# One-cell FPV quadcopter for flight-school rental

**Who and why**
A rental firm supplies flight schools and clubs with small FPV drones for outdoor freestyle. Learners crash them daily, and staff repair them between lessons.

**Product**
An open-propeller quadcopter, 87 mm diagonally between motors, with 1.8 inch (45 mm) propellers and analog 5.8 GHz video. Volume: 3,000 a year.

**It must work with**
- Battery: one-cell LiHV, 530 mAh, 13 g, BT2.0 plug
- Camera: 14 mm wide, one M2 screw in each side
- Control board: holes on a 25.5 mm square, M2 soft mounts
- Motor mounting: three M1.4 screws on a 6.6 mm circle
- Propellers: three-blade, push-on, for a 1.5 mm shaft
- Radio control at 2.4 GHz

**Targets**
- At most 50 g without battery
- Fits a case pocket of 130 x 110 x 35 mm, without battery
- Thrust at least 2.5 times flying weight
- 3 minutes of gentle flight per charge
- Camera angle adjustable from 0 to 35 degrees upward
- In a nose-first hit on a flat wall, the frame touches before the lens at every camera angle

**Hard use**
- 30 N pressed up or down on any motor mounting leaves no lasting bend
- Harder crashes may bend the frame but must not shatter it
- Dry weather, dust and short grass; no rain
- Can be found by ear in long grass
- Battery changed without tools; propellers, camera and frame parts with small hand tools. Soldering is acceptable for motors.

**Making it**
We are a small precision metalworking and moulding shop. Our stock holds no carbon-fibre laminate and no electrical sheet thinner than 0.35 mm.

## Design

**Four discs and a camera in 87 mm**

I start with the space. The diagonal and the propeller are fixed, so I can only choose how the diagonal splits into width and length. A square layout puts the motors 61.5 mm apart. With blade tips sweeping 45.2 mm, each disc then comes within 8.2 mm of the centreline, beside the camera. The camera is 14 mm wide, and a 2.4 mm side plate brings its housing out to 9.4 mm, so the blades would strike it.

I stretch the layout sideways instead, with motors at x ±35.5 and y ±25.2. The diagonal is 87.1 mm. The discs now stay 12.9 mm from the centreline, and the widest parts of the camera's side plates reach 10.6. Front and rear discs still pass each other with 5 mm between them.

The cell can go above or below. Below, it would take every landing and cover the openings that cool the control board. I put it on a top deck, centred 7 mm behind the middle, where the craft balances. Two rubber bands hold it in notches in the deck's edges. The craft stands on its lower screw heads.

The body is therefore two plates with 17 mm between them. The camera sets that height. Its case corner swings on a radius of √(7² + 1.4²) = 7.1 mm, and the pivot lies 7.4 mm below the top plate.

**An arm that bends**

The arms are part of the bottom plate. The load case is 30 N at a motor, and the weakest section lies 23 mm inboard, so the moment is 690 N mm.

A moulded polycarbonate arm 7 mm wide, worked at 60 MPa, would have to be 3.1 mm thick. It would weigh 26 mg per millimetre and be less than half as stiff as what I choose: 7075-T6, 1.5 mm thick, with a 2.8 mm wide pocket cut 1 mm deep from below. That section has 7.7 mm² and weighs 22 mg per millimetre. Its section modulus is about 1.78 mm³, so it yields at 1.78 × 500 / 23 ≈ 39 N. Carbon laminate would be lighter, but we don't stock it.

The top plate carries only the cell and is 1.2 mm thick. At 1.5 it would weigh 0.7 g more and cost about 0.15 A in hover. It spans 49 mm from the cheeks' rear screws to the tail post, with about 10 mm of metal across, so it yields at 4 × (10 × 1.2² / 6) × 500 / 49 ≈ 98 N in the middle, over 700 times the cell's weight.

Both plates are routed. Pockets and countersinks need a cutter anyway, and 3,000 a year suits that. The upper edges get a 0.2 mm chamfer.

At the nose, two milled 7075 cheeks join the plates and hold the camera. At the tail, a turned 6061 post joins them. A fixed camera wedge would be simpler than a pivot, but it gives only one angle. Instead, an M2 screw through each cheek clamps it against the camera's side, and friction holds the tilt. The lens front sweeps a radius of 11.9 mm and never passes y 42.1. The cheeks reach 44.5.

The cheeks must also lead when the craft hits nose-down. Their front curve has a radius of 11.2 mm, about a point 3.2 mm ahead of the pivot and 1.6 below it. At 35 degrees nose-down it reaches 11.2 + 3.2 cos 35° − 1.6 sin 35° = 12.9 mm from the pivot toward the wall, about 1 mm beyond the lens rim. A rounder nose, drawn back 4 mm at the top, would lose that lead from about 27 degrees. Each cheek has a single pivot hole: a second seat 4.2 mm further forward, for shorter cameras, would let this lens stand 1.8 mm proud.

**Motors 13.4 mm across**

Flying weight is about 55 g, so each rotor carries about 14 g in hover. A propeller this small needs tens of thousands of turns a minute, so the motor drives it directly, with the magnets in an outer bell. At 25,000 rpm per volt the torque constant is 60 / (2π × 25,000) = 0.38 mN m/A, and 7 A gives 2.7 mN m. I estimate 2 A in hover and more than three times hover lift at 7 A. Both need a test stand.

The stator is 10 mm across, with nine teeth and six sheets of 0.35 mm. Twelve bought magnets run 0.2 mm outside it, in a steel ring that closes their field. At 50,000 rpm the field alternates at 6 × 833 = 5,000 Hz. Eddy loss goes with thickness squared, so 0.2 mm sheet would lose a third as much. I accept the loss because 0.35 is our thinnest strip. At 72,000 sheets a year a progressive die pays, and it also locks the sheets into stacks.

The base, cap, ring and shaft are turned parts, 12,000 of each a year. The shaft is hardened and ground, and runs in two bought 1.5 × 4 × 2 mm bearings. Its flange passes downward blows to the upper bearing. An E-clip under the lower bearing carries the propeller's pull and sits inside the arm's thickness.

The propeller grips the shaft with three ribs and should need about 40 N to push on. At a radius of 0.75 mm that friction holds about 30 mN m, eleven times peak torque. Whoever fits it should back up the shaft's lower end, so that the push doesn't pass through the small bearing.

**Board, wires and tail**

The control board is 29 mm square and turned 45 degrees. Each edge then faces an arm, and the motor wires run straight in. Unturned, its screws would fall beside the arm roots, where there is no plate. Silicone grommets isolate it from vibration. The bought video transmitter is taped to a die-cut PET carrier held by three of the same four screws.

Four motors at 7 A take 28 A. Camera and transmitter add about 1 A, which keeps the total within the plug's 30 A burst rating. There is no fuse: the board limits the current, and the plug is the isolator.

Three 0.8 mm wires run along each arm. The camera's wires sag behind it, which leaves slack for the tilt. The battery leads loop up behind the tail.

Two moulded TPU mounts push onto the tail post. The lower one holds a buzzer, which sounds through the bottom plate, and the 2.4 GHz antenna. The upper one holds the video antenna. Both come out of straight-pull moulds. The 2.4 GHz antenna's ends reach under the rear propellers, about 7 mm below the blades.

**Putting it together**

The motors go on first, screwed from below, then the stack screws and the board, and the motor wires are soldered. Post, lower tail mount, transmitter and upper mount follow. The camera goes in already clamped between its cheeks, then the top plate closes the body with five screws. The deck's rubber pad goes on next and the propellers last. All M2 screws take one 1.5 mm hex key. The motor screws need a small cross-head driver.

**Against the brief**

Three changes that this list asks for before release aren't in the model yet: the buzzer's own cell and button, a lighter frame and higher cheeks.

- Diagonal and interfaces: met, 87.1 mm, with the given hole patterns, shaft and plug.
- Mass, 50 g: met by estimate. Plates and pad 10.7, cheeks and post 4.3, screws 4.3, motors 11.2, propellers 1.3, electronics 6.6, and mounts and leads 3 make about 41 g. A fully loaded board may add 2 g. My own budget was 38, and the aluminium plates are the main reason I'm over it.
- Case pocket: met, about 116 × 98 × 30 mm including the battery lead.
- Thrust, 2.5 times weight: to be tested; I expect more than 3.
- Flight time, 3 minutes: missed by estimate once a reserve is kept, and to be tested. With the video transmitter at its full 2.5 W, hover takes about 8.8 A, so 0.53 × 60 / 8.8 = 3.6 minutes to empty, or 2.9 with a fifth in reserve. Three minutes allow 0.53 × 60 × 0.8 / 3 ≈ 8.5 A. The transmitter's lowest power would help but costs range, and the rental firm has still to say whether lessons can be flown so. If it then takes 1.2 W, that saves 1.3 / 3.8 = 0.34 A and only just reaches 3 minutes, with the board's own draw and the converter losses left out. Nothing is left for the buzzer's own cell, since each added gram costs about 0.2 A. The frame must therefore shed more than that cell weighs, through wider windows in the top plate and pockets in the cheeks.
- Camera angle: met. The lens touches the top plate only at 51 degrees.
- Lens behind the frame: met from level, by at least 2.4 mm, to 35 degrees nose-down, by about 1 mm; that is the pitch flown with the camera at 35. From about 51 degrees nose-down the lens rim can still touch first. The cheeks may show in the picture. With the camera at 35 degrees its upper rim stands about 1.3 mm above the top plate, so a blow from above can reach it. Both call for cheeks about 3 mm higher ahead of the top plate; a trial picture must first show how much of them the pilot sees.
- 30 N on a motor mounting: met, about 39 N at the arm's weakest section.
- Bends, doesn't shatter: to be tested. An arm gives about 2 mm before it yields and so stores only 39 × 2 / 2 = 39 N mm, or 0.04 J, so a fall of 7 cm taken wholly by one arm can bend it. Schools will be straightening arms, and 7075-T6 can crack when bent back, so the test must also show how often that can be done before the plate is replaced.
- Dust and grass: to be tested. The bearings are shielded, but the motors are open.
- Found by ear: missed if the battery has come off in the crash, because the buzzer is then silent; with the battery on, to be tested in grass. Before release it needs a small cell of its own that sounds it then, and a button that silences it when staff unplug the battery. The cell's size, the circuit that charges and switches it, and a place for them and the button have still to be worked out; that weight counts against flight time.
- Battery and repairs: met. The battery needs no tools. Camera, cheeks and top plate need one key; the bottom plate also needs a 4 mm nut driver and the motor screwdriver. A motor needs that screwdriver and a soldering iron; a rear one also needs the key and nut driver, because the transmitter's carrier covers its joints. A propeller is prised off with a small forked lever against the bell, which spares the bearings.
- 3,000 a year: the processes suit it; not costed.

design.py (build123d, millimetres) builds the pieces and their assembly, and ends with product, the parts list, where each made piece names the folder of its shop programs. Its other words: bodies: what moves as one, the first standing still; joins: how the copies of a body hold; joints: a tree, each at 0 in the pose drawn; holds_by: the pair that keeps a setting, or hand, or load; flexible: thin and springy; stops: copies that meet at the end of a range; cables: drawn only; order: each copy with the way it comes from, and how far; show: about six seconds of the product at work; in_place: wound, tied or threaded where it sits; yearly: how many are made in a year; spec: the ratings, loads, sizes and flows of such a product; drives: what moves each axis; tools: tool points with their payload; balances: it walks, flies, swims or balances. Part 1 of 2:

FILE: design.py
"""A 1.8 inch FPV quadcopter, analog 1S version. x to the right, y toward the nose, z up."""
import functools
import math

from build123d import *


def polar(radius, degrees):
    return radius * math.cos(math.radians(degrees)), radius * math.sin(math.radians(degrees))


# ---- Airframe ----
MOTOR_X, MOTOR_Y = 35.5, 25.2
PLATE_T, DECK_T, PLATE_EDGE = 1.5, 1.2, 0.2  # the top plate is the thinner one: it carries only the cell
BUTTON_D, BUTTON_H = 3.5, 1.1  # M2 button head; the craft stands on these heads
FLOOR_Z = BUTTON_H + PLATE_T  # upper face of the bottom plate
CAGE_H = 17
ROOF_Z = FLOOR_Z + CAGE_H  # lower face of the top plate
DECK_Z = ROOF_Z + DECK_T
M2, M2_PITCH, M2_CLEAR, M2_KEY = 2, 0.4, 2.1, 1.5
SUNK_D, SUNK_RIM = 4, 0.1  # M2 countersunk head, 90 degrees
FRAME_SCREW_L, CAMERA_SCREW_L, STACK_SCREW_L = 4, 5, 14
TAP_DRILL, THREAD_DEPTH, DRILL_DEPTH = 1.6, 3.1, 3.7  # blind M2 holes in cheeks and post
CHEEK_SCREW_X, CHEEK_TOP_YS, CHEEK_FOOT_Y = 9, (15.6, 28.6), 34.8
POST_Y, POST_D, POST_EDGE = -33.6, 3.5, 0.3
STACK_PITCH, STACK_TURN = 25.5, 45  # the 25.5 mm square of all-in-one boards
STACK_HOLES = [polar(STACK_PITCH / math.sqrt(2), a) for a in (90, 180, 270, 0)]  # front, left, rear, right
TOP_HOLES = [*((s * CHEEK_SCREW_X, y) for y in CHEEK_TOP_YS for s in (-1, 1)), (0, POST_Y)]
FOOT_HOLES = [(-CHEEK_SCREW_X, CHEEK_FOOT_Y), (CHEEK_SCREW_X, CHEEK_FOOT_Y), (0, POST_Y)]

# Bottom plate: corners (x, y, radius) of the right half; an arm's pad is given along and across the arm
ARM_ANGLE = 42
ARM_PAD = [(-5.6, 2.5, 2), (-3.6, 4.9, 1), (-1.3, 5.8, 1), (1.4, 3.1, 2)]
FRONT_TIP, REAR_TIP, TIP_HALF, TIP_R = 8.4, 6.9, 1.9, 1
NOSE = [(0, 39.1, 1), (4.3, 37.3, 2), (7.8, 41, 1), (11.1, 39.8, 1), (12.5, 31.4, 1), (9.3, 28.8, 1.5), (9.3, 12.7, 2)]
ARM_ROOT, SIDE_NOTCH, SIDE_TAB = (12.6, 9.5, 2.5), (18.2, 4.5, 2), (22.6, 0, 2)
TAIL = [(8.5, -13.3, 2), (8.5, -20, 1), (5.8, -21.8, 1), (5.2, -28.5, 6), (3.2, -34.8, 1.5), (0, -36.6, 2)]
NOSE_WINDOW = [(1.7, 32.6, 0.8), (5.3, 30, 1), (5.7, 20.1, 0.8), (3.5, 21.8, 1), (3.2, 25.8, 1), (1.7, 27.5, 1)]
BELLY_WINDOW = [(1.5, 13, 1), (7, 7, 1.5), (7, -7, 1.5), (1.5, -13, 1), (1.5, -4, 2), (3, 0, 2), (1.5, 4, 2)]  # cooling for the bridges
CLIP_HOLE = 3.6  # room for the shaft's clip
BUZZER_Y, SOUND_HOLE = -26.7, 2.6
POCKET_DEPTH, POCKET_R = 1, 1.1  # pockets from below bring the aluminium plate nearer the weight of a carbon one
ARM_POCKET_W, ARM_POCKET_FROM, ARM_POCKET_TO = 2.8, 6.6, 23  # from the motor's axis
SIDE_POCKETS = [[(8.6, 6.8), (12.4, 6.8), (15.4, 3.4), (15.4, -3.4), (12.4, -6.8), (8.6, -6.8)], [(2.8, 19.6), (7.8, 19.6), (7.8, 13.6), (2.8, 13.6)],
                [(2.8, -13.6), (7, -13.6), (7, -19.2), (2.8, -19.2)]]
MIDDLE_POCKETS = [[(5.8, 36.3), (5.8, 33.2)], [(1.9, 25.2), (1.9, 20.8)], [(4.2, -21), (4.2, -24.2)], [(3.7, -28.8), (3.2, -31.4)]]

# Top plate and battery pad
TOP_EDGE = [(5.7, 30.6, 0.8), (6.9, 33.7, 0.8), (11.7, 31.1, 0.8), (12.4, 24.7, 0.8), (10.4, 23.2, 0.8), (10.4, 19.7, 0.8), (12.1, 17.4, 0.8), (12.1, 13.6, 0.8),
            (9.5, 10.1, 0.6), (7.4, 9.6, 0.7), (9, 7.4, 0.8), (9, -11.6, 0.8), (7.7, -13.4, 0.8), (9.1, -14.4, 1), (10.3, -16.3, 1), (8.8, -21.7, 1), (5.8, -23.5, 4),
            (4.2, -28.8, 4), (3.2, -35.9, 0.8), (0, -37.4, 1)]
CAGE_WINDOW = [(1.7, 24.1, 0.6), (2.3, 26.8, 0.6), (5.4, 25.1, 0.8), (5.7, 16.1, 0.8), (4, 14.9, 0.6), (0, 16.9, 0.8)]
DECK_WINDOWS = [[(1.6, 7.6, 0.6), (5.3, 5.8, 0.6), (5.3, 0.2, 0.6), (1.6, -3.4, 0.6)], [(1.6, -6.4, 0.6), (5.5, -2.8, 0.6), (5.5, -14.4, 0.6), (1.6, -10.4, 0.6)]]
TAIL_WINDOW = [(0, -12.1, 0.8), (5.1, -16.6, 0.6), (4.7, -19.2, 0.6), (2.7, -21.2, 0.6), (2.4, -24.8, 0.6), (0, -26.8, 0.6)]
PAD_EDGE = [(0, 16.7, 1), (7.7, 13.2, 1), (7.7, 8.5, 0.6), (8.6, 7.3, 0.6), (8.6, -11.7, 0.6), (7.5, -13.5, 0.8), (8.9, -14.5, 1), (10.1, -16.3, 1), (8.6, -21.6, 1),
            (5.6, -23.4, 4), (4.1, -28.5, 0.6), (0, -30.9, 1)]
PAD_T, TREAD_H, TREAD_PITCH, TREAD_GROOVE, TREAD_GROOVES = 0.6, 0.3, 1.25, 0.3, 40

# Cheeks, drawn in the craft's y and z; thickness runs outward from the camera bay
BAY = 14  # the 14 mm camera standard
CHEEK_T, BOSS_T, CHEEK_BEVEL = 2.4, 3.6, 0.45
BOW = [(40, ROOF_Z), (43.5, 15.3), (44.3, 8.4)]  # leads the lens rim at up to 35 degrees nose-down
TOE = (39.9, FLOOR_Z)
CHEEK_BACK = [(*TOE, 0), (31.2, FLOOR_Z, 0), (32, 4.3, 1.2), (31.2, 5.8, 1), (31.2, 8, 1.5), (28, 11.3, 5), (17.2, 13.5, 0.8), (14.3, 16, 1), (13.4, ROOF_Z, 0), (18.3, ROOF_Z, 0),
              (20.2, 14.8, 0.8), (23, 16.5, 1), (24, ROOF_Z, 0)]
CHEEK_WINDOWS = [[(33.2, 17.5, 0.55), (36.8, 17.2, 2), (40.8, 12.6, 0.55), (33.8, 15.3, 0.55)],
                 [(32.6, 8.2, 0.55), (38, 11.4, 1), (41.4, 11, 0.8), (42.2, 8.4, 0.8), (39.3, 4.5, 0.55), (37.3, 7.8, 0.8)]]
# Each raised screw boss: its corners, of which the first three bound its bevel
CHEEK_BOSSES = [[(39.9, FLOOR_Z), (37, 7.5), (31.2, 7.9), (30, 7), (30, FLOOR_Z)],
                [(31.3, ROOF_Z), (32.3, 16.4), (30.6, 15), (26.4, 15.3), (24.8, ROOF_Z)],
                [(18.1, ROOF_Z), (20, 14.6), (17.2, 13.3), (12, 14), (12, ROOF_Z)]]
CHEEK_FACET = [(26, 11.25), (20.4, 12.8)]  # a bevel on the lower edge that runs out toward the camera
PIVOT_Y, PIVOT_Z = 30.2, 12.2

# ---- Camera, along its optical axis from the pivot ----
TILT, TILT_FLOWN = 20, (0, 35)
TILT_ENDS = (-32, 51)  # the lens meets the bottom plate and the top plate
CASE_BACK, EAR_R, EAR_THREAD = 1.4, 1.9, 3.2  # the ears have brass M2 bushes
SENSOR_BOARD_T, BOARD_SCREW_PITCH, BOARD_SCREW_D = 0.8, 10.6, 1
CAMERA_SOCKET, CAMERA_SOCKET_AT, CAMERA_WIRE_PITCH = (4.4, 2, 1), (-3.5, 3), 1.25
GLASS_SEAT, LENS_THREAD, LENS_PITCH, LENS_ROOM, LENS_FOOT = 0.3, 7, 0.35, 1, 1.8  # M7 x 0.35 lens mount
HOLDER_D, HOLDER_L = 8.9, 5
HOLDER_BOSS_D, HOLDER_BOSS_L, HOLDER_BOSS_AT = 2.4, 4.6, (3.8, 4.1)
LENS_D, LENS_NECK_D, LOCK_RING_L, LENS_NECK_L, LENS_HEAD_L, GLASS_D, LENS_DISH = 8.8, 7.2, 1.5, 1.3, 3.3, 3, 0.5
BEZEL_D, BEZEL_H = 4.4, 0.15
LENS_FRONT = HOLDER_L + LOCK_RING_L + LENS_NECK_L + LENS_HEAD_L

# ---- Motor 1002, heights from its mounting face ----
BOLT_CIRCLE, M14, M14_PITCH, M14_CLEAR, MOTOR_SCREW_L = 6.6, 1.4, 0.3, 1.5, 3  # three M1.4 on a 6.6 circle
MOTOR_BOLTS = [polar(BOLT_CIRCLE / 2, a) for a in (0, 120, 240)]
LEG_H, LEG_D, LEG_BLEND, COLLAR_D = 1.5, 2.5, 1.2, 5.1
TUBE_D, TUBE_H, TUBE_BORE, LEAD_IN = 4.7, 5.3, 3.4, 0.1
SHAFT_D, BEARING_D, BEARING_W, BEARING_RING = 1.5, 4, 2, 0.4  # 681X ZZ
BALLS, BALL_D, BALL_CIRCLE, SHIELD_T = 7, 0.7, (BEARING_D + SHAFT_D) / 2, 0.2
BEARING_ZS = (0, TUBE_H - BEARING_W)
STATOR_D, STATOR_Z, TEETH = 10, 2.8, 9
LAMINATION_T, LAMINATIONS = 0.35, 6
STATOR_H = LAMINATIONS * LAMINATION_T
STATOR_BORE, CORE_D, TOOTH_W, SHOE_X, SLOT_MOUTH = 4.75, 6, 0.9, 4.5, 0.8
PEG_D, PEG_H, PEG_GRIP, PEGS = 0.4, 0.2, 0.01, [polar(2.9, a) for a in (0, 120, 240)]  # half-sheared pegs lock the sheets into a stack
INDEX_R, INDEX_ANGLE = 0.25, 160  # a notch in the bore clocks the stack on the winder, and its leads in the jig that glues it to the base
INSULATION_T, COIL_X, COIL_T = 0.1, 3.2, 0.5
BELL_D, YOKE_BORE, YOKE_Z, YOKE_H = 13.4, 12, 2.8, 3.4
RIM_D, RIM_Z, RIM_PRESS = 12.6, 5.5, 0.03  # the cap is pressed into the ring, down to a step, and the magnets' glue bonds both
MAGNETS, MAGNET_W, MAGNET_H, AIR_GAP, GLUE_GAP = 12, 2.4, 2.6, 0.2, 0.02
FINGER_Z, FINGER_D, RECESS_D = 4.7, YOKE_BORE - 0.1, 11  # fingers under the cap's rim set the pitch of the magnets
CAP_Z, CAP_EDGE_Z, CAP_TOP, CAP_SEAT_D, CAP_STEPS = 5.8, 6.4, 7.6, 4.6, 12
CAP_BORE, CAP_PRESS, FLANGE_D = 2, 0.015, 2.3  # the shaft's flange stops the cap and bears on the upper inner ring
BEARING_PRESS = 0.01  # the bearing seats are N7
JOURNAL_PLAY = 0.01  # the shaft slides through both inner rings by hand
SPOKES, SPOKE_W, WINDOW_IN, WINDOW_OUT, WINDOW_R = 4, 2.2, 2.5, 5.4, 0.55
SPOKE_GROOVE_W, SPOKE_GROOVE_FROM, SPOKE_GROOVE_Z = 1, 4.7, 6.3  # the cutter leaves the groove's inner end round
WASHER_D, WASHER_T, END_FLOAT = 2.3, 0.2, 0.1
CLIP_D, CLIP_T, GROOVE_D, GROOVE_W = 3.2, 0.3, 1.2, 0.4  # DIN 6799 1.2
CLIP_Z = -END_FLOAT - WASHER_T - CLIP_T
SHAFT_FOOT, SHAFT_TOP, SHAFT_EDGE = -1.5, 12, 0.15
WIRE_D, WIRE_PITCH = 0.8, 0.9
SLEEVE_FROM, SLEEVE_L, SLEEVE_Z, SLEEVE_WALL = 6, 1.9, 1.5, 0.2

# ---- Propeller, heights from its seat ----
BLADES, HUB_H, HUB_D, HUB_DRAFT, HUB_EDGE = 3, 5.2, 4.8, 1, 0.3
PROP_BORE, BORE_DEPTH, BORE_LEAD, VENT_D = 1.52, 4.6, 0.3, 0.8
RIBS, RIB_D, RIB_W, RIB_Z = 3, 1.46, 0.3, 2.2  # the bore guides a plain 1.5 shaft; narrow ribs grip it without bursting the hub, and go on with about 40 N
# A blade's sections: radius, trailing edge (across, height), leading edge (across, height), greatest thickness
BLADE = [(1.2, -1.3, 1.8, 1.5, 3.5, 1), (2.6, -1.3, 1.5, 3, 3.8, 0.9), (5, -1.15, 1.25, 5.2, 4.2, 0.8), (9, -1, 1.1, 7.1, 4.5, 0.7), (13.5, -1.1, 1.25, 7.1, 4.3, 0.6),
         (18, -1.55, 1.55, 5.5, 3.8, 0.5), (21.3, -2.2, 1.75, 3.4, 3.2, 0.4), (22.45, -2.45, 1.8, 1.7, 2.8, 0.3)]
CAMBER, BLADE_EDGE, BLADE_SWELL, BLADE_ROOT_R = 0.05, 0.2, 0.5, 0.5  # toward the hub the edges thicken with the blade
BLADE_SKEW = 6
# Each rotor: name, side, end, hand (1 turns clockwise seen from above)
ROTORS = [("front left", -1, 1, 1), ("front right", 1, 1, -1), ("rear right", 1, -1, 1), ("rear left", -1, -1, -1)]

# ---- Stack ----
NUT_AF, NUT_H, LOCK_NUT_H = 4, 1.6, 2.8
GROMMET_D, GROMMET_WAIST, GROMMET_FLANGE = 4.5, 3, 2.6
GROMMET_SQUEEZE = 0.3  # each flange is this much higher until the lock nut is drawn down
BOARD_SIDE, BOARD_T, BOARD_EAR_R, BOARD_BLEND = 29, 1, 2.4, 1
GROMMET_Z = FLOOR_Z + NUT_H
BOARD_Z = GROMMET_Z + GROMMET_FLANGE
BOARD_TOP = BOARD_Z + BOARD_T
CARRIER_Z = BOARD_TOP + GROMMET_FLANGE
CARRIER_T, CARRIER_FRONT, CARRIER_EAR_R = 0.5, 1.4, 2.4
TAPE_SIZE, TAPE_Y = (10, 14, 1), -6
VTX_SIZE, VTX_Y = (12, 21, 0.8), -4.6
VTX_Z = CARRIER_Z + CARRIER_T + TAPE_SIZE[2]
VTX_TOP = VTX_Z + VTX_SIZE[2]
VTX_CHIPS = [(-2.4, 4.6, 5, 5, 0.9), (-2.6, -2.6, 4, 4, 0.9), (2.9, -0.6, 2.5, 3.2, 0.8), (3, 5, 2, 2, 0.6), (3, -4.6, 2, 1.2, 0.8),
             (5.3, -0.4, 0.8, 2.2, 0.9), (5.3, -4.1, 0.8, 2.2, 0.9), (-5.3, -0.4, 0.8, 3, 0.6), (3.4, 6.8, 0.5, 0.9, 0.4), (4.3, 6.8, 0.5, 0.9, 0.4), (4.2, -5.9, 1, 0.5, 0.4),
             (-2.6, -5.6, 0.9, 0.5, 0.4), (-2, -6.8, 0.6, 1, 0.5)]  # x, y, sizes
VTX_PADS = {"video": -4.5, "control": -2.3, "5V": 2, "ground": 4.1}
VTX_PAD_Y, VTX_SOCKET_Y = 4.8, -13.2
UFL_BASE, UFL_POST, UFL_H, UFL_PLUG_D, UFL_PLUG_H, UFL_TAIL = 2.6, 2, 1.25, 2.7, 1.9, 3.2  # U.FL
COAX_D, VTX_PLUG_TURN = 0.8, -20  # the transmitter's plug leads its cable past the rear screw
SOLDER_D, SOLDER_H = 1.5, 0.9
# Solder pads, in the board's own frame
PAD_ROW = 13.4
PHASE_PADS = (5.3, 7.3, 9.3)
MOTOR_PADS = {"front left": [(-p, PAD_ROW) for p in PHASE_PADS], "front right": [(PAD_ROW, -p) for p in PHASE_PADS],
              "rear right": [(p, -PAD_ROW) for p in PHASE_PADS], "rear left": [(-PAD_ROW, p) for p in PHASE_PADS]}
CAMERA_PADS = {"5V": (5.4, PAD_ROW), "ground": (7.2, PAD_ROW), "video": (9, PAD_ROW)}
VIDEO_PADS = {"video": (PAD_ROW, 9), "control": (PAD_ROW, 7.2), "5V": (PAD_ROW, 1.8), "ground": (PAD_ROW, 0)}
BUZZER_PADS = {"plus": (-PAD_ROW, 2.8), "minus": (-PAD_ROW, 1)}
BATTERY_PADS = {"plus": (-7, -12.8), "minus": (-12.8, -7)}
RX_SOCKET = (-2.2, 11.9)

# ---- Tail ----
CUP_D, CUP_TOP, CUP_EDGE = 11, 8.6, 1.6  # the two mounts meet on the post at the cup's top
BUZZER_D, BUZZER_H, BUZZER_GRIP = 9, 4.2, 0.3
BUZZER_PIN_D, BUZZER_PIN_H, BUZZER_PITCH, PIN_SLOT_W = 0.5, 1.2, 4, 1.8  # the cropped pins and their solder stand in a slot of the cup's roof
SLEEVE_D, POST_GRIP, POST_BOSS_D, NECK_W, MOUNT_DRAFT = 5.2, 0.2, 6.2, 4.8, 0.5
T_BLOCK = [(NECK_W / 2, -34.9, 0.4), (5.2, -35.3, 0.8), (5.8, -36.6, 0.8), (5.8, -40.8, 0.5), (0, -41.5, 20)]
T_BLOCK_TOP, T_BLOCK_EDGE, T_SLIT = 6.5, 0.3, 0.25
T_Y, T_Z, T_SPAN, T_BAR, T_BODY, T_STEM_W, T_STEM_TOP, T_STEM_TAPER, T_WIRE_D = -38.7, 3.7, 53, 13.4, 2.3, 3, 10, 5, 0.7
TUBE_MOUTH, TUBE_RISE, TUBE_SPLAY, TUBE_OD, TUBE_L = (5, -35.5, 17.6), 34, 18, 4.5, 8
TUBE_FRONT, TUBE_FOOT, WHIP_SEAT = -31.1, 13.4, 4  # the tubes are cut off square in front and below
TUBE_WINDOW_W, SHUT_OFF = 2.5, 3  # through a window under each tube the mould's halves meet in its bore
WEB_Y, WEB_Z, WEB_SIZE = -33.8, 16.4, (8, 1.8, 2.6)
WHIP_D, WHIP_L, WHIP_TIP_D, WHIP_TIP_L, WHIP_GRIP = 3.1, 6.7, 2, 9.6, 0.2
PLUG_SIZE, PLUG_WALL, PLUG_MOUTH, PIN_D, PIN_PITCH = (5.8, 8.2, 3.1), 0.4, 4, 1, 2.3  # A30, mates with BT2.0
PLUG_AT, PLUG_RISE, LEAD_D, PLUG_SLEEVE_D, PLUG_SLEEVE_L = (0, -43.4, 25), 28, 1.4, 2, 3.5
SOLDER_CUP_D, SOLDER_CUP_L = 1.5, 2.2  # each sleeve is shrunk over the cup that its lead is soldered into

UP, DOWN = (Align.CENTER, Align.CENTER, Align.MIN), (Align.CENTER, Align.CENTER, Align.MAX)


def outline(corners, closed=True):
    """Lines through corners (x, y, radius), each rounded by its radius: a face, or the edges of an open run."""
    points, runs = [Vector(c[0], c[1]) for c in corners], []
    for k, (point, corner) in enumerate(zip(points, corners)):
        if len(corner) < 3 or not corner[2]:
            runs.append((point, point, None))
            continue
        back, on = (points[k - 1] - point).normalized(), (points[(k + 1) % len(points)] - point).normalized()
        half = math.radians(back.get_angle(on)) / 2
        start, end = (point + way * (corner[2] / math.tan(half)) for way in (back, on))
        runs.append((start, end, Edge.make_three_point_arc(start, point + (back + on).normalized() * (corner[2] / math.sin(half) - corner[2]), end)))
    edges = []
    for k, (_, end, arc) in enumerate(runs):
        edges += [arc] if arc else []
        edges += [Edge.make_line(end, runs[(k + 1) % len(runs)][0])] if closed or k + 1 < len(runs) else []
    if not closed:
        return edges
    face = Face(Wire(edges))
    return face if face.normal_at().Z > 0 else -face


def flipped(corners):
    return [(-x, *rest) for x, *rest in reversed(corners)]


def symmetric(half):
    return outline(half + flipped([c for c in half if c[0]]))


def pair(corners):
    return [outline(corners), outline(flipped(corners))]


def turned(profile):
    """A section (radius, height) in the XZ plane, to revolve."""
    return Plane.XZ * outline(profile)


def tapped_hole():
    r, core = M2 / 2, TAP_DRILL / 2
    return Solid.revolve(turned([(0, 0), (r, 0), (r, THREAD_DEPTH), (core, THREAD_DEPTH), (core, DRILL_DEPTH), (0, DRILL_DEPTH + 0.6 * core)]), 360, Axis.Z)


def motor_place(side, end):
    """On the arm, x pointing out along it."""
    return Location((side * MOTOR_X, end * MOTOR_Y, FLOOR_Z), (0, 0, end * (90 - side * (90 - ARM_ANGLE))))


def at(place, *point):
    return tuple((place * Pos(*point)).position)


# ---- Airframe ----
def arm_pad(end, tip):
    edge = [*ARM_PAD, (tip - TIP_HALF, TIP_HALF, TIP_R)]
    corners = [*edge, (tip, 0, TIP_R), *((u, -v, r) for u, v, r in reversed(edge))]
    return [(*at(motor_place(1, end), u, v, 0)[:2], r) for u, v, r in corners]


def bottom_outline():
    rear = lambda x, y, r: (x, -y, r)
    return symmetric([*NOSE, ARM_ROOT, *arm_pad(1, FRONT_TIP), SIDE_NOTCH, SIDE_TAB, rear(*SIDE_NOTCH), *arm_pad(-1, REAR_TIP), rear(*ARM_ROOT), *TAIL])


BOTTOM_HOLES = {M14_CLEAR: [at(motor_place(side, end), x, y, 0)[:2] for _, side, end, _ in ROTORS for x, y in MOTOR_BOLTS],
                M2_CLEAR: STACK_HOLES + FOOT_HOLES, SOUND_HOLE: [(0, BUZZER_Y)], CLIP_HOLE: [(side * MOTOR_X, end * MOTOR_Y) for _, side, end, _ in ROTORS]}


def rounded(corners):
    return [(x, y, POCKET_R) for x, y in corners]


def bottom_windows():
    return pair(NOSE_WINDOW) + pair(BELLY_WINDOW)


def bottom_pockets():
    with BuildSketch(mode=Mode.PRIVATE) as arms:
        for _, side, end, _ in ROTORS:
            SlotCenterPoint(*(at(motor_place(side, end), -u, 0, 0)[:2] for u in ((ARM_POCKET_FROM + ARM_POCKET_TO) / 2, ARM_POCKET_TO)), ARM_POCKET_W)
    return [*arms.faces(), *(face for corners in SIDE_POCKETS for face in pair(rounded(corners))), *(symmetric(rounded(corners)) for corners in MIDDLE_POCKETS)]


def plate_blank(edge, windows, thickness):
    with BuildPart(mode=Mode.PRIVATE) as plate:
        with BuildSketch():
            add(edge)
            add(windows, mode=Mode.SUBTRACT)
        extrude(amount=thickness)
        chamfer(plate.edges().group_by(Axis.Z)[-1], PLATE_EDGE)
    return plate.part


def make_bottom_plate():
    with BuildPart() as plate:
        add(plate_blank(bottom_outline(), bottom_windows(), PLATE_T))
        extrude(bottom_pockets(), amount=POCKET_DEPTH, dir=(0, 0, 1), mode=Mode.SUBTRACT)
        for d, places in BOTTOM_HOLES.items():
            with Locations(*places):
                Hole(d / 2)
    return plate.part


def deck_windows():
    return [*(face for corners in DECK_WINDOWS for face in pair(corners)), symmetric(TAIL_WINDOW)]


def top_windows():
    return [symmetric(CAGE_WINDOW), *deck_windows()]


def make_top_plate():
    with BuildPart() as plate:
        add(plate_blank(symmetric(TOP_EDGE), top_windows(), DECK_T))
        with Locations(*((x, y, DECK_T) for x, y in TOP_HOLES)):
            CounterSinkHole(M2_CLEAR / 2, SUNK_D / 2, counter_sink_angle=90)
    return plate.part


def make_battery_pad():
    with BuildPart() as pad:
        with BuildSketch():
            add(symmetric(PAD_EDGE))
            add(deck_windows(), mode=Mode.SUBTRACT)
        extrude(amount=PAD_T)
        for turn in (45, -45):  # crossed grooves leave the diamond tread
            with Locations(Location((0, 0, PAD_T), (0, 0, turn))):
                with GridLocations(TREAD_PITCH, 0, TREAD_GROOVES, 1):
                    Box(TREAD_GROOVE, TREAD_GROOVES * TREAD_PITCH, TREAD_H, align=DOWN, mode=Mode.SUBTRACT)
    return pad.part


def cheek_outline():
    face = Face(Wire([Edge.make_three_point_arc(*BOW), *outline([BOW[-1], *CHEEK_BACK, BOW[0]], closed=False)]))
    return face if face.normal_at().Z > 0 else -face


def cheek_windows():
    return [*map(outline, CHEEK_WINDOWS)]


def bevel_section(point, way, height, up):
    """What a 45 degree bevel takes off an edge at that height, the metal lying to the right of way."""
    origin, inward, reach = Vector(point.X, point.Y, height), Vector(way.Y, -way.X).normalized(), BOSS_T - CHEEK_T + 0.1
    rise = Vector(0, 0, up)
    return Face(Wire.make_polygon([origin - inward * 0.2 - rise * (CHEEK_BEVEL + 0.2), origin + inward * (CHEEK_BEVEL + reach) + rise * reach, origin - inward * 0.2 + rise * reach]))


def bevel(start, end, height, up=1, past=1):
    way = (Vector(end) - Vector(start)).normalized()
    return Solid.extrude(bevel_section(Vector(start) - way * past, way, height, up), Vector(end) - Vector(start) + way * 2 * past)


def bow_bevel(height, up):
    bow = Edge.make_three_point_arc(*BOW)
    axis, past = Axis(bow.arc_center, (0, 0, -1)), 9
    section = bevel_section(bow @ 0, bow % 0, height, up).rotate(axis, -past)
    return Solid.revolve(section, math.degrees(bow.length / bow.radius) + 2 * past, axis)


def cheek_boss(corners):
    with BuildPart(mode=Mode.PRIVATE) as boss:
        with BuildSketch(Plane.XY.offset(CHEEK_T)):
            add(outline(corners))
            add(cheek_outline(), mode=Mode.INTERSECT)
        extrude(amount=BOSS_T - CHEEK_T)
        for start, end in zip(corners, corners[1:3]):
            add(bevel(*boss_edge(corners, start, end), BOSS_T), mode=Mode.SUBTRACT)
    return boss.part


def boss_edge(corners, start, end):
    """The edge, run so that its boss lies to the right."""
    return (start, end) if corners[0][1] == ROOF_Z else (end, start)


CHEEK_HOLES = [*((y, ROOF_Z, -1) for y in CHEEK_TOP_YS), (CHEEK_FOOT_Y, FLOOR_Z, 1)]  # mouth and way in
CHEEK_HOLE_Z = CHEEK_SCREW_X - BAY / 2


@functools.cache
def make_right_cheek():
    with BuildPart() as cheek:
        extrude(cheek_outline(), amount=CHEEK_T)
        for corners in CHEEK_BOSSES:
            add(cheek_boss(corners))
        extrude(cheek_windows(), amount=BOSS_T, dir=(0, 0, 1), mode=Mode.SUBTRACT)
        with Locations((PIVOT_Y, PIVOT_Z, CHEEK_T)):
            Hole(M2_CLEAR / 2)
        for height, up in ((CHEEK_T, 1), (0, -1)):
            add(bow_bevel(height, up), mode=Mode.SUBTRACT)
            add(bevel(BOW[-1], TOE, height, up, past=2), mode=Mode.SUBTRACT)
        add(bevel(*CHEEK_FACET, CHEEK_T, past=0), mode=Mode.SUBTRACT)
        for y, z, way in CHEEK_HOLES:
            with Locations(Plane((y, z, CHEEK_HOLE_Z), z_dir=(0, way, 0))):
                add(tapped_hole(), mode=Mode.SUBTRACT)
    return cheek.part


def make_left_cheek():
    with BuildPart() as cheek:
        add(mirror(make_right_cheek(), Plane.XY, mode=Mode.PRIVATE))
    return cheek.part


def make_tail_post():
    with BuildPart() as post:
        Cylinder(POST_D / 2, CAGE_H, align=UP)
        chamfer(post.edges().filter_by(GeomType.CIRCLE), POST_EDGE)
        with Locations(Plane.XY, Plane((0, 0, CAGE_H), z_dir=(0, 0, -1))):
            add(tapped_hole(), mode=Mode.SUBTRACT)
    return post.part


def tail_mount_rooms():
    """Seats of the buzzer, the post and the antenna, all open below."""
    with BuildPart(mode=Mode.PRIVATE) as rooms:
        with BuildSketch():
            with Locations((0, BUZZER_Y)):
                Circle(SOUND_HOLE / 2)
                SlotCenterToCenter(BUZZER_PITCH, PIN_SLOT_W)
            with Locations((0, POST_Y)):
                Circle((POST_D - POST_GRIP) / 2)
        extrude(amount=CUP_TOP)
        with Locations((0, BUZZER_Y, 0)):
            Cylinder((BUZZER_D - BUZZER_GRIP) / 2, FLOOR_Z + BUZZER_H, align=UP)
        with Locations((0, T_Y, 0)):
            Box(T_BAR, T_BODY - POST_GRIP, T_Z + T_BODY / 2, align=UP)
            Box(T_STEM_W, T_BODY - POST_GRIP, T_BLOCK_TOP, align=UP)
    return rooms.solids()


def make_tail_mount():
    """Buzzer cup, post boss and the block that grips the receiver's antenna."""
    block, flare = symmetric([(NECK_W / 2, BUZZER_Y, 0), *T_BLOCK]), (POST_BOSS_D - SLEEVE_D) / 2
    with BuildPart() as mount:
        with BuildSketch(Plane.XY.offset(FLOOR_Z)):
            add(block)
        extrude(amount=T_BLOCK_TOP - FLOOR_Z)
        fillet(mount.edges().group_by(Axis.Z)[-1], T_BLOCK_EDGE)
        with BuildSketch(Plane.XY.offset(FLOOR_Z)):  # the block hangs down behind the plate
            add(block)
            with Locations((0, TAIL[-1][1])):
                Rectangle(2 * CUP_D, CUP_D, align=(Align.CENTER, Align.MIN), mode=Mode.SUBTRACT)
        extrude(amount=-PLATE_T)
        with Locations((0, T_Y, T_BLOCK_TOP)):
            Box(T_BAR, T_SLIT, T_SLIT, align=DOWN, mode=Mode.SUBTRACT)
        with Locations((0, BUZZER_Y, 0)):
            add(Solid.revolve(turned([(0, FLOOR_Z), (CUP_D / 2, FLOOR_Z), (CUP_D / 2, CUP_TOP, CUP_EDGE), (0, CUP_TOP)]), 360, Axis.Z))
        with Locations((0, POST_Y, 0)):
            add(Solid.revolve(turned([(0, FLOOR_Z), (POST_BOSS_D / 2, FLOOR_Z), (POST_BOSS_D / 2, CUP_TOP - 2 * flare, 1), (SLEEVE_D / 2, CUP_TOP), (0, CUP_TOP)]), 360, Axis.Z))
        add(tail_mount_rooms(), mode=Mode.SUBTRACT)
    return mount.part


def tube_place(side):
    """At the rear mouth of an antenna tube, z pointing out along the whip."""
    across, back = polar(math.cos(math.radians(TUBE_RISE)), 90 - TUBE_SPLAY)
    return Plane((side * TUBE_MOUTH[0], *TUBE_MOUTH[1:]), z_dir=(side * across, -back, math.sin(math.radians(TUBE_RISE)))).location


def tube_section(side):
    """The upright plane through a tube's axis, x pointing back from its mouth."""
    along = tube_place(side).z_axis.direction
    return Plane(tube_place(side).position, x_dir=(along.X, along.Y, 0), z_dir=along.cross(Vector(0, 0, 1)))


def tube_bore(side):
    return tube_place(side) * Solid.make_cylinder((WHIP_D - WHIP_GRIP) / 2, TUBE_L, Plane.XY.offset(-TUBE_L))


def post_bore():
    """Drafted for its core pin, and still tight at the wide end."""
    r, taper = (POST_D - POST_GRIP) / 2, (ROOF_Z - CUP_TOP) / 2 * math.tan(math.radians(MOUNT_DRAFT))
    return Pos(0, POST_Y, CUP_TOP) * Solid.make_cone(r + taper, r - taper, ROOF_Z - CUP_TOP)


def make_antenna_mount():
    with BuildPart() as mount:
        with Locations(tube_place(-1), tube_place(1)):
            Cylinder(TUBE_OD / 2, TUBE_L, align=DOWN)
        split(bisect_by=Plane.XZ.offset(-TUBE_FRONT))
        split(bisect_by=Plane.XY.offset(TUBE_FOOT))
        with Locations((0, POST_Y, CUP_TOP)):
            Cylinder(SLEEVE_D / 2, ROOF_Z - CUP_TOP, align=UP)
        with Locations((0, WEB_Y, WEB_Z)):  # the web that ties the tubes to the sleeve
            Box(*WEB_SIZE)
        add(post_bore(), mode=Mode.SUBTRACT)
        for side in (-1, 1):
            add(tube_bore(side), mode=Mode.SUBTRACT)
            extrude(tube_section(side) * outline([(0, 0), polar(-TUBE_L, TUBE_RISE), polar(TUBE_L, SHUT_OFF - 90)]), amount=TUBE_WINDOW_W / 2, both=True, mode=Mode.SUBTRACT)
    return mount.part


# ---- Motor ----
def base_plan():
    with BuildSketch(mode=Mode.PRIVATE) as plan:
        Circle(COLLAR_D / 2)
        with PolarLocations(BOLT_CIRCLE / 4, len(MOTOR_BOLTS)):
            SlotCenterToCenter(BOLT_CIRCLE / 2, LEG_D)
        fillet([v for v in plan.vertices() if abs(math.hypot(v.X, v.Y) - COLLAR_D / 2) < 0.01 and abs(v.Y) > 0.1], LEG_BLEND)
    return plan.face()


def make_motor_base():
    seat, tube, bore = (BEARING_D - BEARING_PRESS) / 2, TUBE_D / 2, TUBE_BORE / 2
    with BuildPart() as base:
        extrude(base_plan(), amount=LEG_H)
        revolve(turned([(0, 0), (COLLAR_D / 2, 0), (COLLAR_D / 2, STATOR_Z), (tube, STATOR_Z), (tube, TUBE_H - LEAD_IN), (tube - LEAD_IN, TUBE_H), (0, TUBE_H)]), Axis.Z)
        revolve(turned([(0, 0), (seat + LEAD_IN, 0), (seat, LEAD_IN), (seat, BEARING_W), (bore, BEARING_W), (bore, BEARING_ZS[1]), (seat, BEARING_ZS[1]),
                        (seat, TUBE_H - LEAD_IN), (seat + LEAD_IN, TUBE_H), (0, TUBE_H)]), Axis.Z, mode=Mode.SUBTRACT)
        with Locations(*MOTOR_BOLTS):
            Hole(M14 / 2)
    return base.part


def ring(outer, inner, height):
    with BuildPart() as part:
        with BuildSketch():
            Circle(outer / 2)
            Circle(inner / 2, mode=Mode.SUBTRACT)
        extrude(amount=height)
    return part.part


def make_bearing_outer():
    """The outer ring with its raceway and two shields."""
    with BuildPart() as outer:
        add(ring(BEARING_D, SHAFT_D + 2 * BEARING_RING + 0.1, BEARING_W))
        with Locations((0, 0, BEARING_W / 2)):
            Cylinder(BEARING_D / 2 - BEARING_RING, BEARING_W - 2 * SHIELD_T, mode=Mode.SUBTRACT)
            Torus(BALL_CIRCLE / 2, BALL_D / 2 + 0.01, mode=Mode.SUBTRACT)
    return outer.part


def make_bearing_inner():
    """The inner ring with its balls."""
    with BuildPart() as inner:
        add(ring(SHAFT_D + 2 * BEARING_RING, SHAFT_D, BEARING_W))
        with Locations((0, 0, BEARING_W / 2)):
            with PolarLocations(BALL_CIRCLE / 2, BALLS):
                Sphere(BALL_D / 2)
    return inner.part


def stator_slot():
    """Corners of the slot that is centred on the x axis, open to the outside."""
    half = 180 / TEETH
    tooth = lambda x, y: at(Rot(0, 0, half), x, -y, 0)[:2]
    shoe = (SHOE_X * math.sin(math.radians(half)) - SLOT_MOUTH / 2) / math.cos(math.radians(half))
    side = [(*tooth(CORE_D / 2, TOOTH_W / 2), 0.2), tooth(SHOE_X, TOOTH_W / 2), tooth(SHOE_X, shoe), (STATOR_D / 2 + 0.4, SLOT_MOUTH / 2)]
    return side + [(x, -y, *r) for x, y, *r in reversed(side)]


def stator_plan(coat=0.0):
    with BuildSketch(mode=Mode.PRIVATE) as plan:
        Circle(STATOR_D / 2)
        with PolarLocations(0, TEETH, start_angle=180 / TEETH):
            add(offset(outline(stator_slot()), -coat, mode=Mode.PRIVATE) if coat else outline(stator_slot()), mode=Mode.SUBTRACT)
    return plan.face()


def make_lamination():
    with BuildPart() as lamination:
        with BuildSketch():
            add(stator_plan())
            Circle(STATOR_BORE / 2, mode=Mode.SUBTRACT)
            with PolarLocations(STATOR_BORE / 2, 1, start_angle=INDEX_ANGLE):
                Circle(INDEX_R, mode=Mode.SUBTRACT)
        extrude(amount=LAMINATION_T)
        with Locations(*PEGS):
            Cylinder((PEG_D + PEG_GRIP) / 2, LAMINATION_T + PEG_H, align=UP)
            Cylinder(PEG_D / 2, PEG_H, align=UP, mode=Mode.SUBTRACT)
    return lamination.part


def make_slot_insulation():
    """Epoxy on both ends of the stack and in its slots; the bore and the pole faces stay bare."""
    with BuildPart() as coat:
        with BuildSketch(Plane.XY.offset(-INSULATION_T)):
            add(stator_plan(INSULATION_T))
            Circle(COLLAR_D / 2 + GLUE_GAP, mode=Mode.SUBTRACT)
        extrude(amount=STATOR_H + 2 * INSULATION_T)
        extrude(stator_plan(), amount=STATOR_H, dir=(0, 0, 1), mode=Mode.SUBTRACT)
        with Locations(*PEGS):
            Hole((PEG_D + PEG_GRIP) / 2)
    return coat.part


def make_winding():
    """Nine coils and the crossovers that link them under the stack."""
    wide, high, under = TOOTH_W + 2 * INSULATION_T, STATOR_H + 2 * INSULATION_T, -INSULATION_T - COIL_T
    with BuildPart(mode=Mode.PRIVATE) as coil:
        with BuildSketch(Plane.YZ.offset(COIL_X)):
            with Locations((0, STATOR_H / 2)):
                RectangleRounded(wide + 2 * COIL_T, high + 2 * COIL_T, COIL_T + INSULATION_T)
                Rectangle(wide, high, mode=Mode.SUBTRACT)
        extrude(amount=SHOE_X - INSULATION_T - COIL_X - 0.05)
    with BuildPart() as winding:
        with PolarLocations(0, TEETH):
            add(coil.part)
        revolve(turned([(COIL_X + 0.1, under - 0.15), (COIL_X + 0.5, under - 0.15), (COIL_X + 0.5, under + 0.15), (COIL_X + 0.1, under + 0.15)]), Axis.Z)
    return winding.part


YOKE_TOP, CAP_D = YOKE_Z + YOKE_H, RIM_D + RIM_PRESS


def cap_steps():
    """The ribbed cone, (radius, height) from the propeller's seat out to the edge."""
    run, rise = (CAP_D - CAP_SEAT_D) / 2 / CAP_STEPS, (CAP_TOP - CAP_EDGE_Z) / CAP_STEPS
    return [(CAP_SEAT_D / 2 + (k + out) * run, CAP_TOP - (k + 1) * rise) for k in range(CAP_STEPS) for out in (0, 1)]


def between_spokes(inner, outer, corner=0):
    with BuildSketch(mode=Mode.PRIVATE) as sectors:
        Circle(outer)
        Circle(inner, mode=Mode.SUBTRACT)
        with PolarLocations(0, SPOKES // 2, angular_range=180):
            Rectangle(3 * outer, SPOKE_W, mode=Mode.SUBTRACT)
        if corner:
            fillet(sectors.vertices(), corner)
    return sectors.faces()


def cap_windows():
    return between_spokes(WINDOW_IN, WINDOW_OUT, WINDOW_R)


def cap_hollows():
    """Between the spokes the rim is lowered to the steel ring."""
    return between_spokes(WINDOW_IN, BELL_D, WINDOW_R)


def make_bell_cap():
    with BuildPart() as cap:
        revolve(turned([(CAP_BORE / 2, CAP_TOP), (CAP_SEAT_D / 2, CAP_TOP), *cap_steps(), (CAP_D / 2, RIM_Z), (FINGER_D / 2, RIM_Z), (FINGER_D / 2, FINGER_Z),
                        (RECESS_D / 2, FINGER_Z), (RECESS_D / 2, CAP_Z), (CAP_BORE / 2, CAP_Z)]), Axis.Z)
        extrude(cap_windows(), amount=CAP_TOP, dir=(0, 0, 1), mode=Mode.SUBTRACT)
        with BuildSketch(Plane.XY.offset(YOKE_TOP)):
            add(cap_hollows())
        extrude(amount=CAP_TOP, mode=Mode.SUBTRACT)
        with BuildSketch(Plane.XY.offset(SPOKE_GROOVE_Z)):
            with PolarLocations((SPOKE_GROOVE_FROM + BELL_D / 2) / 2, SPOKES):
                SlotCenterToCenter(BELL_D / 2 - SPOKE_GROOVE_FROM, SPOKE_GROOVE_W)
        extrude(amount=CAP_TOP, mode=Mode.SUBTRACT)
        with BuildSketch(Plane.XY.offset(RIM_Z)):  # a seat for each magnet
            with PolarLocations(RECESS_D / 2, MAGNETS):
                Rectangle(MAGNET_W, MAGNET_W + 2 * GLUE_GAP)
        extrude(amount=-CAP_TOP, mode=Mode.SUBTRACT)
    return cap.part


def make_yoke_ring():
    bore, seat, step = YOKE_BORE / 2, RIM_D / 2, RIM_Z - YOKE_Z
    with BuildPart() as yoke:
        revolve(turned([(bore + LEAD_IN, 0), (BELL_D / 2, 0), (BELL_D / 2, YOKE_H), (seat + LEAD_IN, YOKE_H), (seat, YOKE_H - LEAD_IN), (seat, step), (bore, step), (bore, 2 * LEAD_IN)]), Axis.Z)
    return yoke.part


def make_magnet():
    with BuildPart() as magnet:
        with BuildSketch():
            Circle(YOKE_BORE / 2 - GLUE_GAP)
            Circle(STATOR_D / 2 + AIR_GAP, mode=Mode.SUBTRACT)
            Rectangle(BELL_D, MAGNET_W, align=(Align.MIN, Align.CENTER), mode=Mode.INTERSECT)
        extrude(amount=-MAGNET_H)
    return magnet.part


JOURNAL_D, SHAFT_SEAT_D, SHAFT_SEAT_TOP = SHAFT_D - JOURNAL_PLAY, CAP_BORE + CAP_PRESS, CAP_TOP - LEAD_IN

def make_motor_shaft():
    r, journal, seat, flange, groove = SHAFT_D / 2, JOURNAL_D / 2, SHAFT_SEAT_D / 2, FLANGE_D / 2, GROOVE_D / 2
    with BuildPart() as shaft:
        revolve(turned([(0, SHAFT_FOOT), (r - SHAFT_EDGE, SHAFT_FOOT), (journal, SHAFT_FOOT + SHAFT_EDGE), (journal, CLIP_Z), (groove, CLIP_Z), (groove, CLIP_Z + GROOVE_W),
                        (journal, CLIP_Z + GROOVE_W), (journal, TUBE_H), (flange, TUBE_H), (flange, CAP_Z), (seat, CAP_Z), (seat, SHAFT_SEAT_TOP - 2 * SHAFT_EDGE), (r, SHAFT_SEAT_TOP),
                        (r, SHAFT_TOP - SHAFT_EDGE), (r - SHAFT_EDGE, SHAFT_TOP), (0, SHAFT_TOP)]), Axis.Z)
    return shaft.part


def make_thrust_washer():
    return ring(WASHER_D, SHAFT_D + 0.05, WASHER_T)


def make_shaft_clip():
    with BuildPart() as clip:
        with BuildSketch():
            Circle(CLIP_D / 2)
            Circle(GROOVE_D / 2, mode=Mode.SUBTRACT)
            add(outline([(0, -0.5), (0.4, -0.5), (CLIP_D / 2, -1), (CLIP_D / 2, 1), (0.4, 0.5), (0, 0.5)]), mode=Mode.SUBTRACT)
        extrude(amount=CLIP_T)
    return clip.part


def make_lead_sleeve():
    with BuildPart() as sleeve:
        with BuildSketch(Plane.YZ):
            SlotCenterToCenter(2 * WIRE_PITCH, WIRE_PITCH + 2 * SLEEVE_WALL)
            SlotCenterToCenter(2 * WIRE_PITCH, WIRE_PITCH, mode=Mode.SUBTRACT)
        extrude(amount=-SLEEVE_L)
    return sleeve.part


# ---- Propeller ----
def blade_line(row, face, spots=(0, 0.2, 0.4, 0.6, 0.8, 1)):
    """Points on a section from the trailing to the leading edge: face is 1 above, -1 below. It is thickest a third behind the leading edge."""
    radius, y0, z0, y1, z1, thick = row
    edge = max(BLADE_EDGE, thick - BLADE_SWELL)
    for f in spots:
        arch, body = math.sin(math.pi * f**1.3), math.sin(math.pi * f**1.5)
        yield Vector(radius, -(y0 + (y1 - y0) * f), z0 + (z1 - z0) * f + CAMBER * (y1 - y0) * arch + face * (edge + (thick - edge) * body) / 2)


def blade_section(row):
    upper, lower = list(blade_line(row, 1)), list(blade_line(row, -1))
    steps = list(range(len(upper)))
    return Wire([Edge.make_spline(upper, parameters=steps), Edge.make_line(upper[-1], lower[-1]), Edge.make_spline(lower[::-1], parameters=steps), Edge.make_line(lower[0], upper[0])])


@functools.cache
def make_propeller_cw():
    blade, bore, vent = Solid.make_loft([blade_section(row) for row in BLADE]), PROP_BORE / 2, VENT_D / 2
    with BuildPart() as propeller:
        revolve(turned([(0, 0), (HUB_D / 2, 0), (HUB_D / 2 - HUB_H * math.tan(math.radians(HUB_DRAFT)), HUB_H, HUB_EDGE), (0, HUB_H)]), Axis.Z)
        with PolarLocations(0, BLADES):
            add(blade)
        fillet([e for e in propeller.edges().filter_by(GeomType.BSPLINE) if all(math.hypot((e @ f).X, (e @ f).Y) < HUB_D / 2 for f in (0, 0.5, 1))], BLADE_ROOT_R)
        revolve(turned([(0, 0), (bore + BORE_LEAD, 0), (bore, BORE_LEAD), (bore, BORE_DEPTH), (vent, BORE_DEPTH), (vent, HUB_H), (0, HUB_H)]), Axis.Z, mode=Mode.SUBTRACT)
        with BuildSketch(Plane.XY.offset(RIB_Z)):
            with PolarLocations(bore, RIBS):
                Rectangle(RIB_W, RIB_W)
            Circle(RIB_D / 2, mode=Mode.SUBTRACT)
        extrude(amount=BORE_DEPTH - RIB_Z)
    return propeller.part


def make_propeller_ccw():
    with BuildPart() as propeller:
        add(mirror(make_propeller_cw(), Plane.XZ, mode=Mode.PRIVATE))
    return propeller.part


# ---- Screws and nuts ----
def make_sunk_screw():
    r, cone = M2 / 2, (SUNK_D - M2) / 2
    with BuildPart() as screw:
        revolve(turned([(0, SUNK_RIM), (SUNK_D / 2, SUNK_RIM), (SUNK_D / 2, 0), (r, -cone), (r, 0.2 - FRAME_SCREW_L), (r - 0.2, -FRAME_SCREW_L), (0, -FRAME_SCREW_L)]), Axis.Z)
        with BuildSketch(Plane.XY.offset(SUNK_RIM)):
            RegularPolygon(M2_KEY / 2, 6, major_radius=False)
        extrude(amount=-0.9, mode=Mode.SUBTRACT)
    return screw.part


def make_button_screw(length):
    r = M2 / 2
    with BuildPart() as screw:
        revolve(turned([(0, BUTTON_H), (1.2, BUTTON_H, 0.6), (BUTTON_D / 2, 0.35), (BUTTON_D / 2, 0), (r, 0), (r, 0.2 - length), (r - 0.2, -length), (0, -length)]), Axis.Z)
        with BuildSketch(Plane.XY.offset(BUTTON_H)):
            RegularPolygon(M2_KEY / 2, 6, major_radius=False)
        extrude(amount=-0.8, mode=Mode.SUBTRACT)
    return screw.part


def make_motor_screw():
    r = M14 / 2
    with BuildPart() as screw:
        revolve(turned([(0, 0.8), (1.25, 0.8, 0.3), (1.25, 0), (r, 0), (r, 0.15 - MOTOR_SCREW_L), (r - 0.15, -MOTOR_SCREW_L), (0, -MOTOR_SCREW_L)]), Axis.Z)
        with BuildSketch(Plane.XY.offset(0.8)):
            with PolarLocations(0, 2, angular_range=180):
                Rectangle(1.5, 0.35)
        extrude(amount=-0.5, mode=Mode.SUBTRACT)
    return screw.part


def make_nut(height=NUT_H):
    """ISO 4032, or a lock nut with the domed collar that holds its nylon ring."""
    collar = [(1.9, NUT_H), (1.9, height, 0.6)] if height > NUT_H else []
    with BuildPart() as nut:
        with BuildSketch():
            RegularPolygon(NUT_AF / 2, 6, major_radius=False)
        extrude(amount=height)
        revolve(turned([(M2 / 2, 0), (1.95, 0), (2.4, 0.25), (2.4, NUT_H - 0.25), (1.95, NUT_H), *collar, (M2 / 2, height)]), Axis.Z, mode=Mode.INTERSECT)
    return nut.part


# ---- Electrics ----
def make_grommet():
    flange, waist, top = GROMMET_D / 2, GROMMET_WAIST / 2, CARRIER_Z - GROMMET_Z
    with BuildPart() as grommet:
        revolve(turned([(M2 / 2, -GROMMET_SQUEEZE), (flange, -GROMMET_SQUEEZE, 0.4), (flange, GROMMET_FLANGE), (waist, GROMMET_FLANGE), (waist, top - GROMMET_FLANGE), (flange, top - GROMMET_FLANGE),
                        (flange, top + GROMMET_SQUEEZE, 0.4), (M2 / 2, top + GROMMET_SQUEEZE)]), Axis.Z)
    return grommet.part


def make_control_board():
    with BuildPart() as board:
        with BuildSketch() as plan:
            RectangleRounded(BOARD_SIDE, BOARD_SIDE, BOARD_BLEND)
            with GridLocations(STACK_PITCH, STACK_PITCH, 2, 2):
                Circle(BOARD_EAR_R)
            fillet([v for v in plan.vertices() if abs(max(abs(v.X), abs(v.Y)) - BOARD_SIDE / 2) < 0.01], BOARD_BLEND)
        extrude(amount=BOARD_T)
        with GridLocations(STACK_PITCH, STACK_PITCH, 2, 2):
            Hole(GROMMET_WAIST / 2)
    return board.part


def carrier_outline():
    with BuildSketch(mode=Mode.PRIVATE) as plan:
        add(outline(STACK_HOLES[1:]))
        offset(amount=CARRIER_EAR_R)
        with Locations((0, CARRIER_FRONT)):
            Trapezoid(2 * (STACK_HOLES[3][0] - CARRIER_EAR_R), CARRIER_EAR_R, 135, align=(Align.CENTER, Align.MIN), mode=Mode.SUBTRACT)
    return plan.face()


def make_carrier():
    with BuildPart() as carrier:
        extrude(carrier_outline(), amount=CARRIER_T, dir=(0, 0, 1))
        with Locations(*STACK_HOLES[1:]):
            Hole(M2_CLEAR / 2)
    return carrier.part


def make_foam_tape():
    with BuildPart() as tape:
        Box(*TAPE_SIZE, align=UP)
    return tape.part


def make_video_transmitter():
    with BuildPart() as unit:
        with BuildSketch():
            RectangleRounded(*VTX_SIZE[:2], 0.8)
        extrude(amount=VTX_SIZE[2])
        for x, y, *size in VTX_CHIPS:
            with Locations((x, y, VTX_SIZE[2])):
                Box(*size, align=UP)
    return unit.part


def make_solder_joint():
    with BuildPart() as joint:
        revolve(turned([(0, 0), (SOLDER_D / 2, 0), (SOLDER_D / 2, SOLDER_H, 0.7), (0, SOLDER_H)]), Axis.Z)
    return joint.part


def make_antenna_socket():
    with BuildPart() as socket:
        Box(UFL_BASE, UFL_BASE, 0.35, align=UP)
        Cylinder(UFL_POST / 2, UFL_H, align=UP)
    return socket.part


def make_antenna_plug():
    with BuildPart() as plug:
        with Locations((0, 0, 0.35)):
            Cylinder(UFL_PLUG_D / 2, UFL_PLUG_H - 0.35, align=UP)
        with Locations((0, -UFL_TAIL / 2, UFL_PLUG_H)):
            Box(1.7, UFL_TAIL, 1.1, align=DOWN)
        Cylinder(UFL_POST / 2, UFL_H, align=UP, mode=Mode.SUBTRACT)
    return plug.part


def make_whip_antenna():
    r, tip, top = WHIP_D / 2, WHIP_TIP_D / 2, WHIP_L + WHIP_TIP_L
    with BuildPart() as whip:
        revolve(turned([(0, -WHIP_SEAT), (r - 0.3, -WHIP_SEAT), (r, 0.3 - WHIP_SEAT), (r, WHIP_L - 0.3, 0.5), (tip, WHIP_L + 0.5, 0.5), (tip, top), (tip - 0.3, top), (tip - 0.3, top - 1), (0, top - 1)]), Axis.Z)
    return whip.part


def make_t_antenna():
    with BuildPart() as antenna:
        Box(T_BAR, T_BODY, T_BODY)
        Box(T_STEM_W, T_BODY, T_BLOCK_TOP - T_Z, align=UP)
        extrude(antenna.faces().sort_by(Axis.Z)[-1], amount=T_STEM_TOP - T_BLOCK_TOP, taper=T_STEM_TAPER)
        fillet(antenna.edges().filter_by_position(Axis.Z, T_STEM_TOP - T_Z, T_STEM_TOP), 0.4)
        Cylinder(T_WIRE_D / 2, T_SPAN, rotation=(0, 90, 0))
    return antenna.part


def make_buzzer():
    with BuildPart() as buzzer:
        Cylinder(BUZZER_D / 2, BUZZER_H, align=UP)
        chamfer(buzzer.edges().sort_by(Axis.Z)[-1], 0.3)
        Cylinder(1, 1, align=UP, mode=Mode.SUBTRACT)
        with GridLocations(BUZZER_PITCH, 0, 2, 1):
            Cylinder(BUZZER_PIN_D / 2, BUZZER_H + BUZZER_PIN_H, align=UP)
    return buzzer.part


def make_battery_plug():
    wide, long, high = PLUG_SIZE
    with BuildPart() as plug:
        with BuildSketch(Plane.XZ) as section:
            Rectangle(wide, high)
            chamfer(section.vertices().group_by(Axis.Y)[0], 0.7)  # keyed against reversal
        extrude(amount=-long)
        with BuildSketch(Plane.XZ.offset(-long)):
            offset(section.sketch_local, amount=-PLUG_WALL)
        extrude(amount=PLUG_MOUTH, mode=Mode.SUBTRACT)
        with BuildSketch(Plane.XZ):
            with GridLocations(PIN_PITCH, 0, 2, 1):
                Circle(PIN_D / 2)
        extrude(amount=-long, mode=Mode.SUBTRACT)
    return plug.part


def make_plug_pin():
    with BuildPart() as pin:
        Cylinder(PIN_D / 2, PLUG_SIZE[1] - 0.2, align=UP)
        fillet(pin.edges().sort_by(Axis.Z)[-1], 0.4)
        Cylinder(SOLDER_CUP_D / 2, SOLDER_CUP_L, align=DOWN)
    return pin.part


def make_plug_sleeve():
    return ring(PLUG_SLEEVE_D, SOLDER_CUP_D, PLUG_SLEEVE_L)


# ---- Camera: z is the optical axis, x the pivot ----
def make_camera_case():
    with BuildPart() as case:
        with BuildSketch():
            RectangleRounded(BAY, BAY, 1)
        extrude(amount=-CASE_BACK)
        Cylinder(EAR_R, BAY, rotation=(0, 90, 0))
        with Locations((0, 0, -CASE_BACK)):
            Box(BAY - 2 * EAR_THREAD, BAY, EAR_R, align=DOWN, mode=Mode.SUBTRACT)
        with Locations((0, HOLDER_BOSS_AT[1])):
            with GridLocations(2 * HOLDER_BOSS_AT[0], 0, 2, 1):
                Cylinder(HOLDER_BOSS_D / 2, HOLDER_BOSS_L, align=UP)
        fillet(case.edges().group_by(Axis.Z)[-1], HOLDER_BOSS_D / 4)
        Cylinder(HOLDER_D / 2, HOLDER_L, align=UP)
        with Locations((0, 0, HOLDER_L)):
            Hole(LENS_THREAD / 2, HOLDER_L - LENS_ROOM)
        with Locations(Plane.YZ.offset(BAY / 2), Plane.ZY.offset(BAY / 2)):
            Hole(M2 / 2, EAR_THREAD)
        with Locations((0, 0, -CASE_BACK - SENSOR_BOARD_T)):  # the two screws that hold the sensor board
            with GridLocations(0, BOARD_SCREW_PITCH, 1, 2):
                Cylinder(BOARD_SCREW_D / 2, SENSOR_BOARD_T, align=UP)
                Cylinder(BOARD_SCREW_D, BOARD_SCREW_D / 2, align=DOWN)
    return case.part


def make_camera_board():
    with BuildPart() as board:
        with BuildSketch(Plane.XY.offset(-CASE_BACK)):
            RectangleRounded(BAY - 0.4, BAY - 0.4, 1)
            with GridLocations(BAY, 0, 2, 1):
                Rectangle(2 * EAR_THREAD, 2 * EAR_R, mode=Mode.SUBTRACT)
            with GridLocations(0, BOARD_SCREW_PITCH, 1, 2):
                Circle(BOARD_SCREW_D / 2, mode=Mode.SUBTRACT)
        extrude(amount=-SENSOR_BOARD_T)
        with Locations((*CAMERA_SOCKET_AT, -CASE_BACK - SENSOR_BOARD_T)):
            Box(*CAMERA_SOCKET, align=DOWN)
    return board.part


def make_camera_lens():
    r, neck, ring_top, head = LENS_D / 2, LENS_NECK_D / 2, HOLDER_L + LOCK_RING_L, LENS_FRONT - LENS_HEAD_L
    with BuildPart() as lens:
        revolve(turned([(0, LENS_FOOT), (LENS_THREAD / 2, LENS_FOOT), (LENS_THREAD / 2, HOLDER_L), (r, HOLDER_L), (r, ring_top), (neck, ring_top), (neck, head), (r, head),
                        (r, LENS_FRONT, 0.2), (r - 0.9, LENS_FRONT), (r - 1, LENS_FRONT - LENS_DISH), (0, LENS_FRONT - LENS_DISH)]), Axis.Z)
        with Locations((0, 0, HOLDER_L)):
            with PolarLocations(r, 24):
                Box(0.6, 0.45, LOCK_RING_L, align=UP, mode=Mode.SUBTRACT)
        with Locations((0, 0, LENS_FRONT - LENS_DISH)):
            add(ring(BEZEL_D, GLASS_D + 2 * GLASS_SEAT, BEZEL_H))
            add(make_camera_glass(), mode=Mode.SUBTRACT)
    return lens.part


def make_camera_glass():
    with BuildPart() as glass:
        with BuildSketch(Plane.XZ):
            with BuildLine():
                RadiusArc((0, 0.4), (GLASS_D / 2, 0), GLASS_D)
                Polyline((GLASS_D / 2, 0), (GLASS_D / 2, -GLASS_SEAT), (GLASS_D / 2 + GLASS_SEAT, -GLASS_SEAT), (GLASS_D / 2 + GLASS_SEAT, -2 * GLASS_SEAT), (0, -2 * GLASS_SEAT), (0, 0.4))
            make_face()
        revolve(axis=Axis.Z)
    return glass.part


# ---- Places ----
MOTORS = [motor_place(side, end) for _, side, end, _ in ROTORS]
BELLS = [Location(m.position, (0, 0, 180 / SPOKES)) for m in MOTORS]
PROPELLERS = [(hand, Location(m.position + (0, 0, CAP_TOP), (0, 0, 90 + hand * BLADE_SKEW))) for m, (*_, hand) in zip(MOTORS, ROTORS)]
BOARD = Location((0, 0, BOARD_Z), (0, 0, STACK_TURN))
CAMERA = Location((0, PIVOT_Y, PIVOT_Z), (TILT - 90, 0, 0))
PLUG = Location(PLUG_AT, (PLUG_RISE, 0, 0))
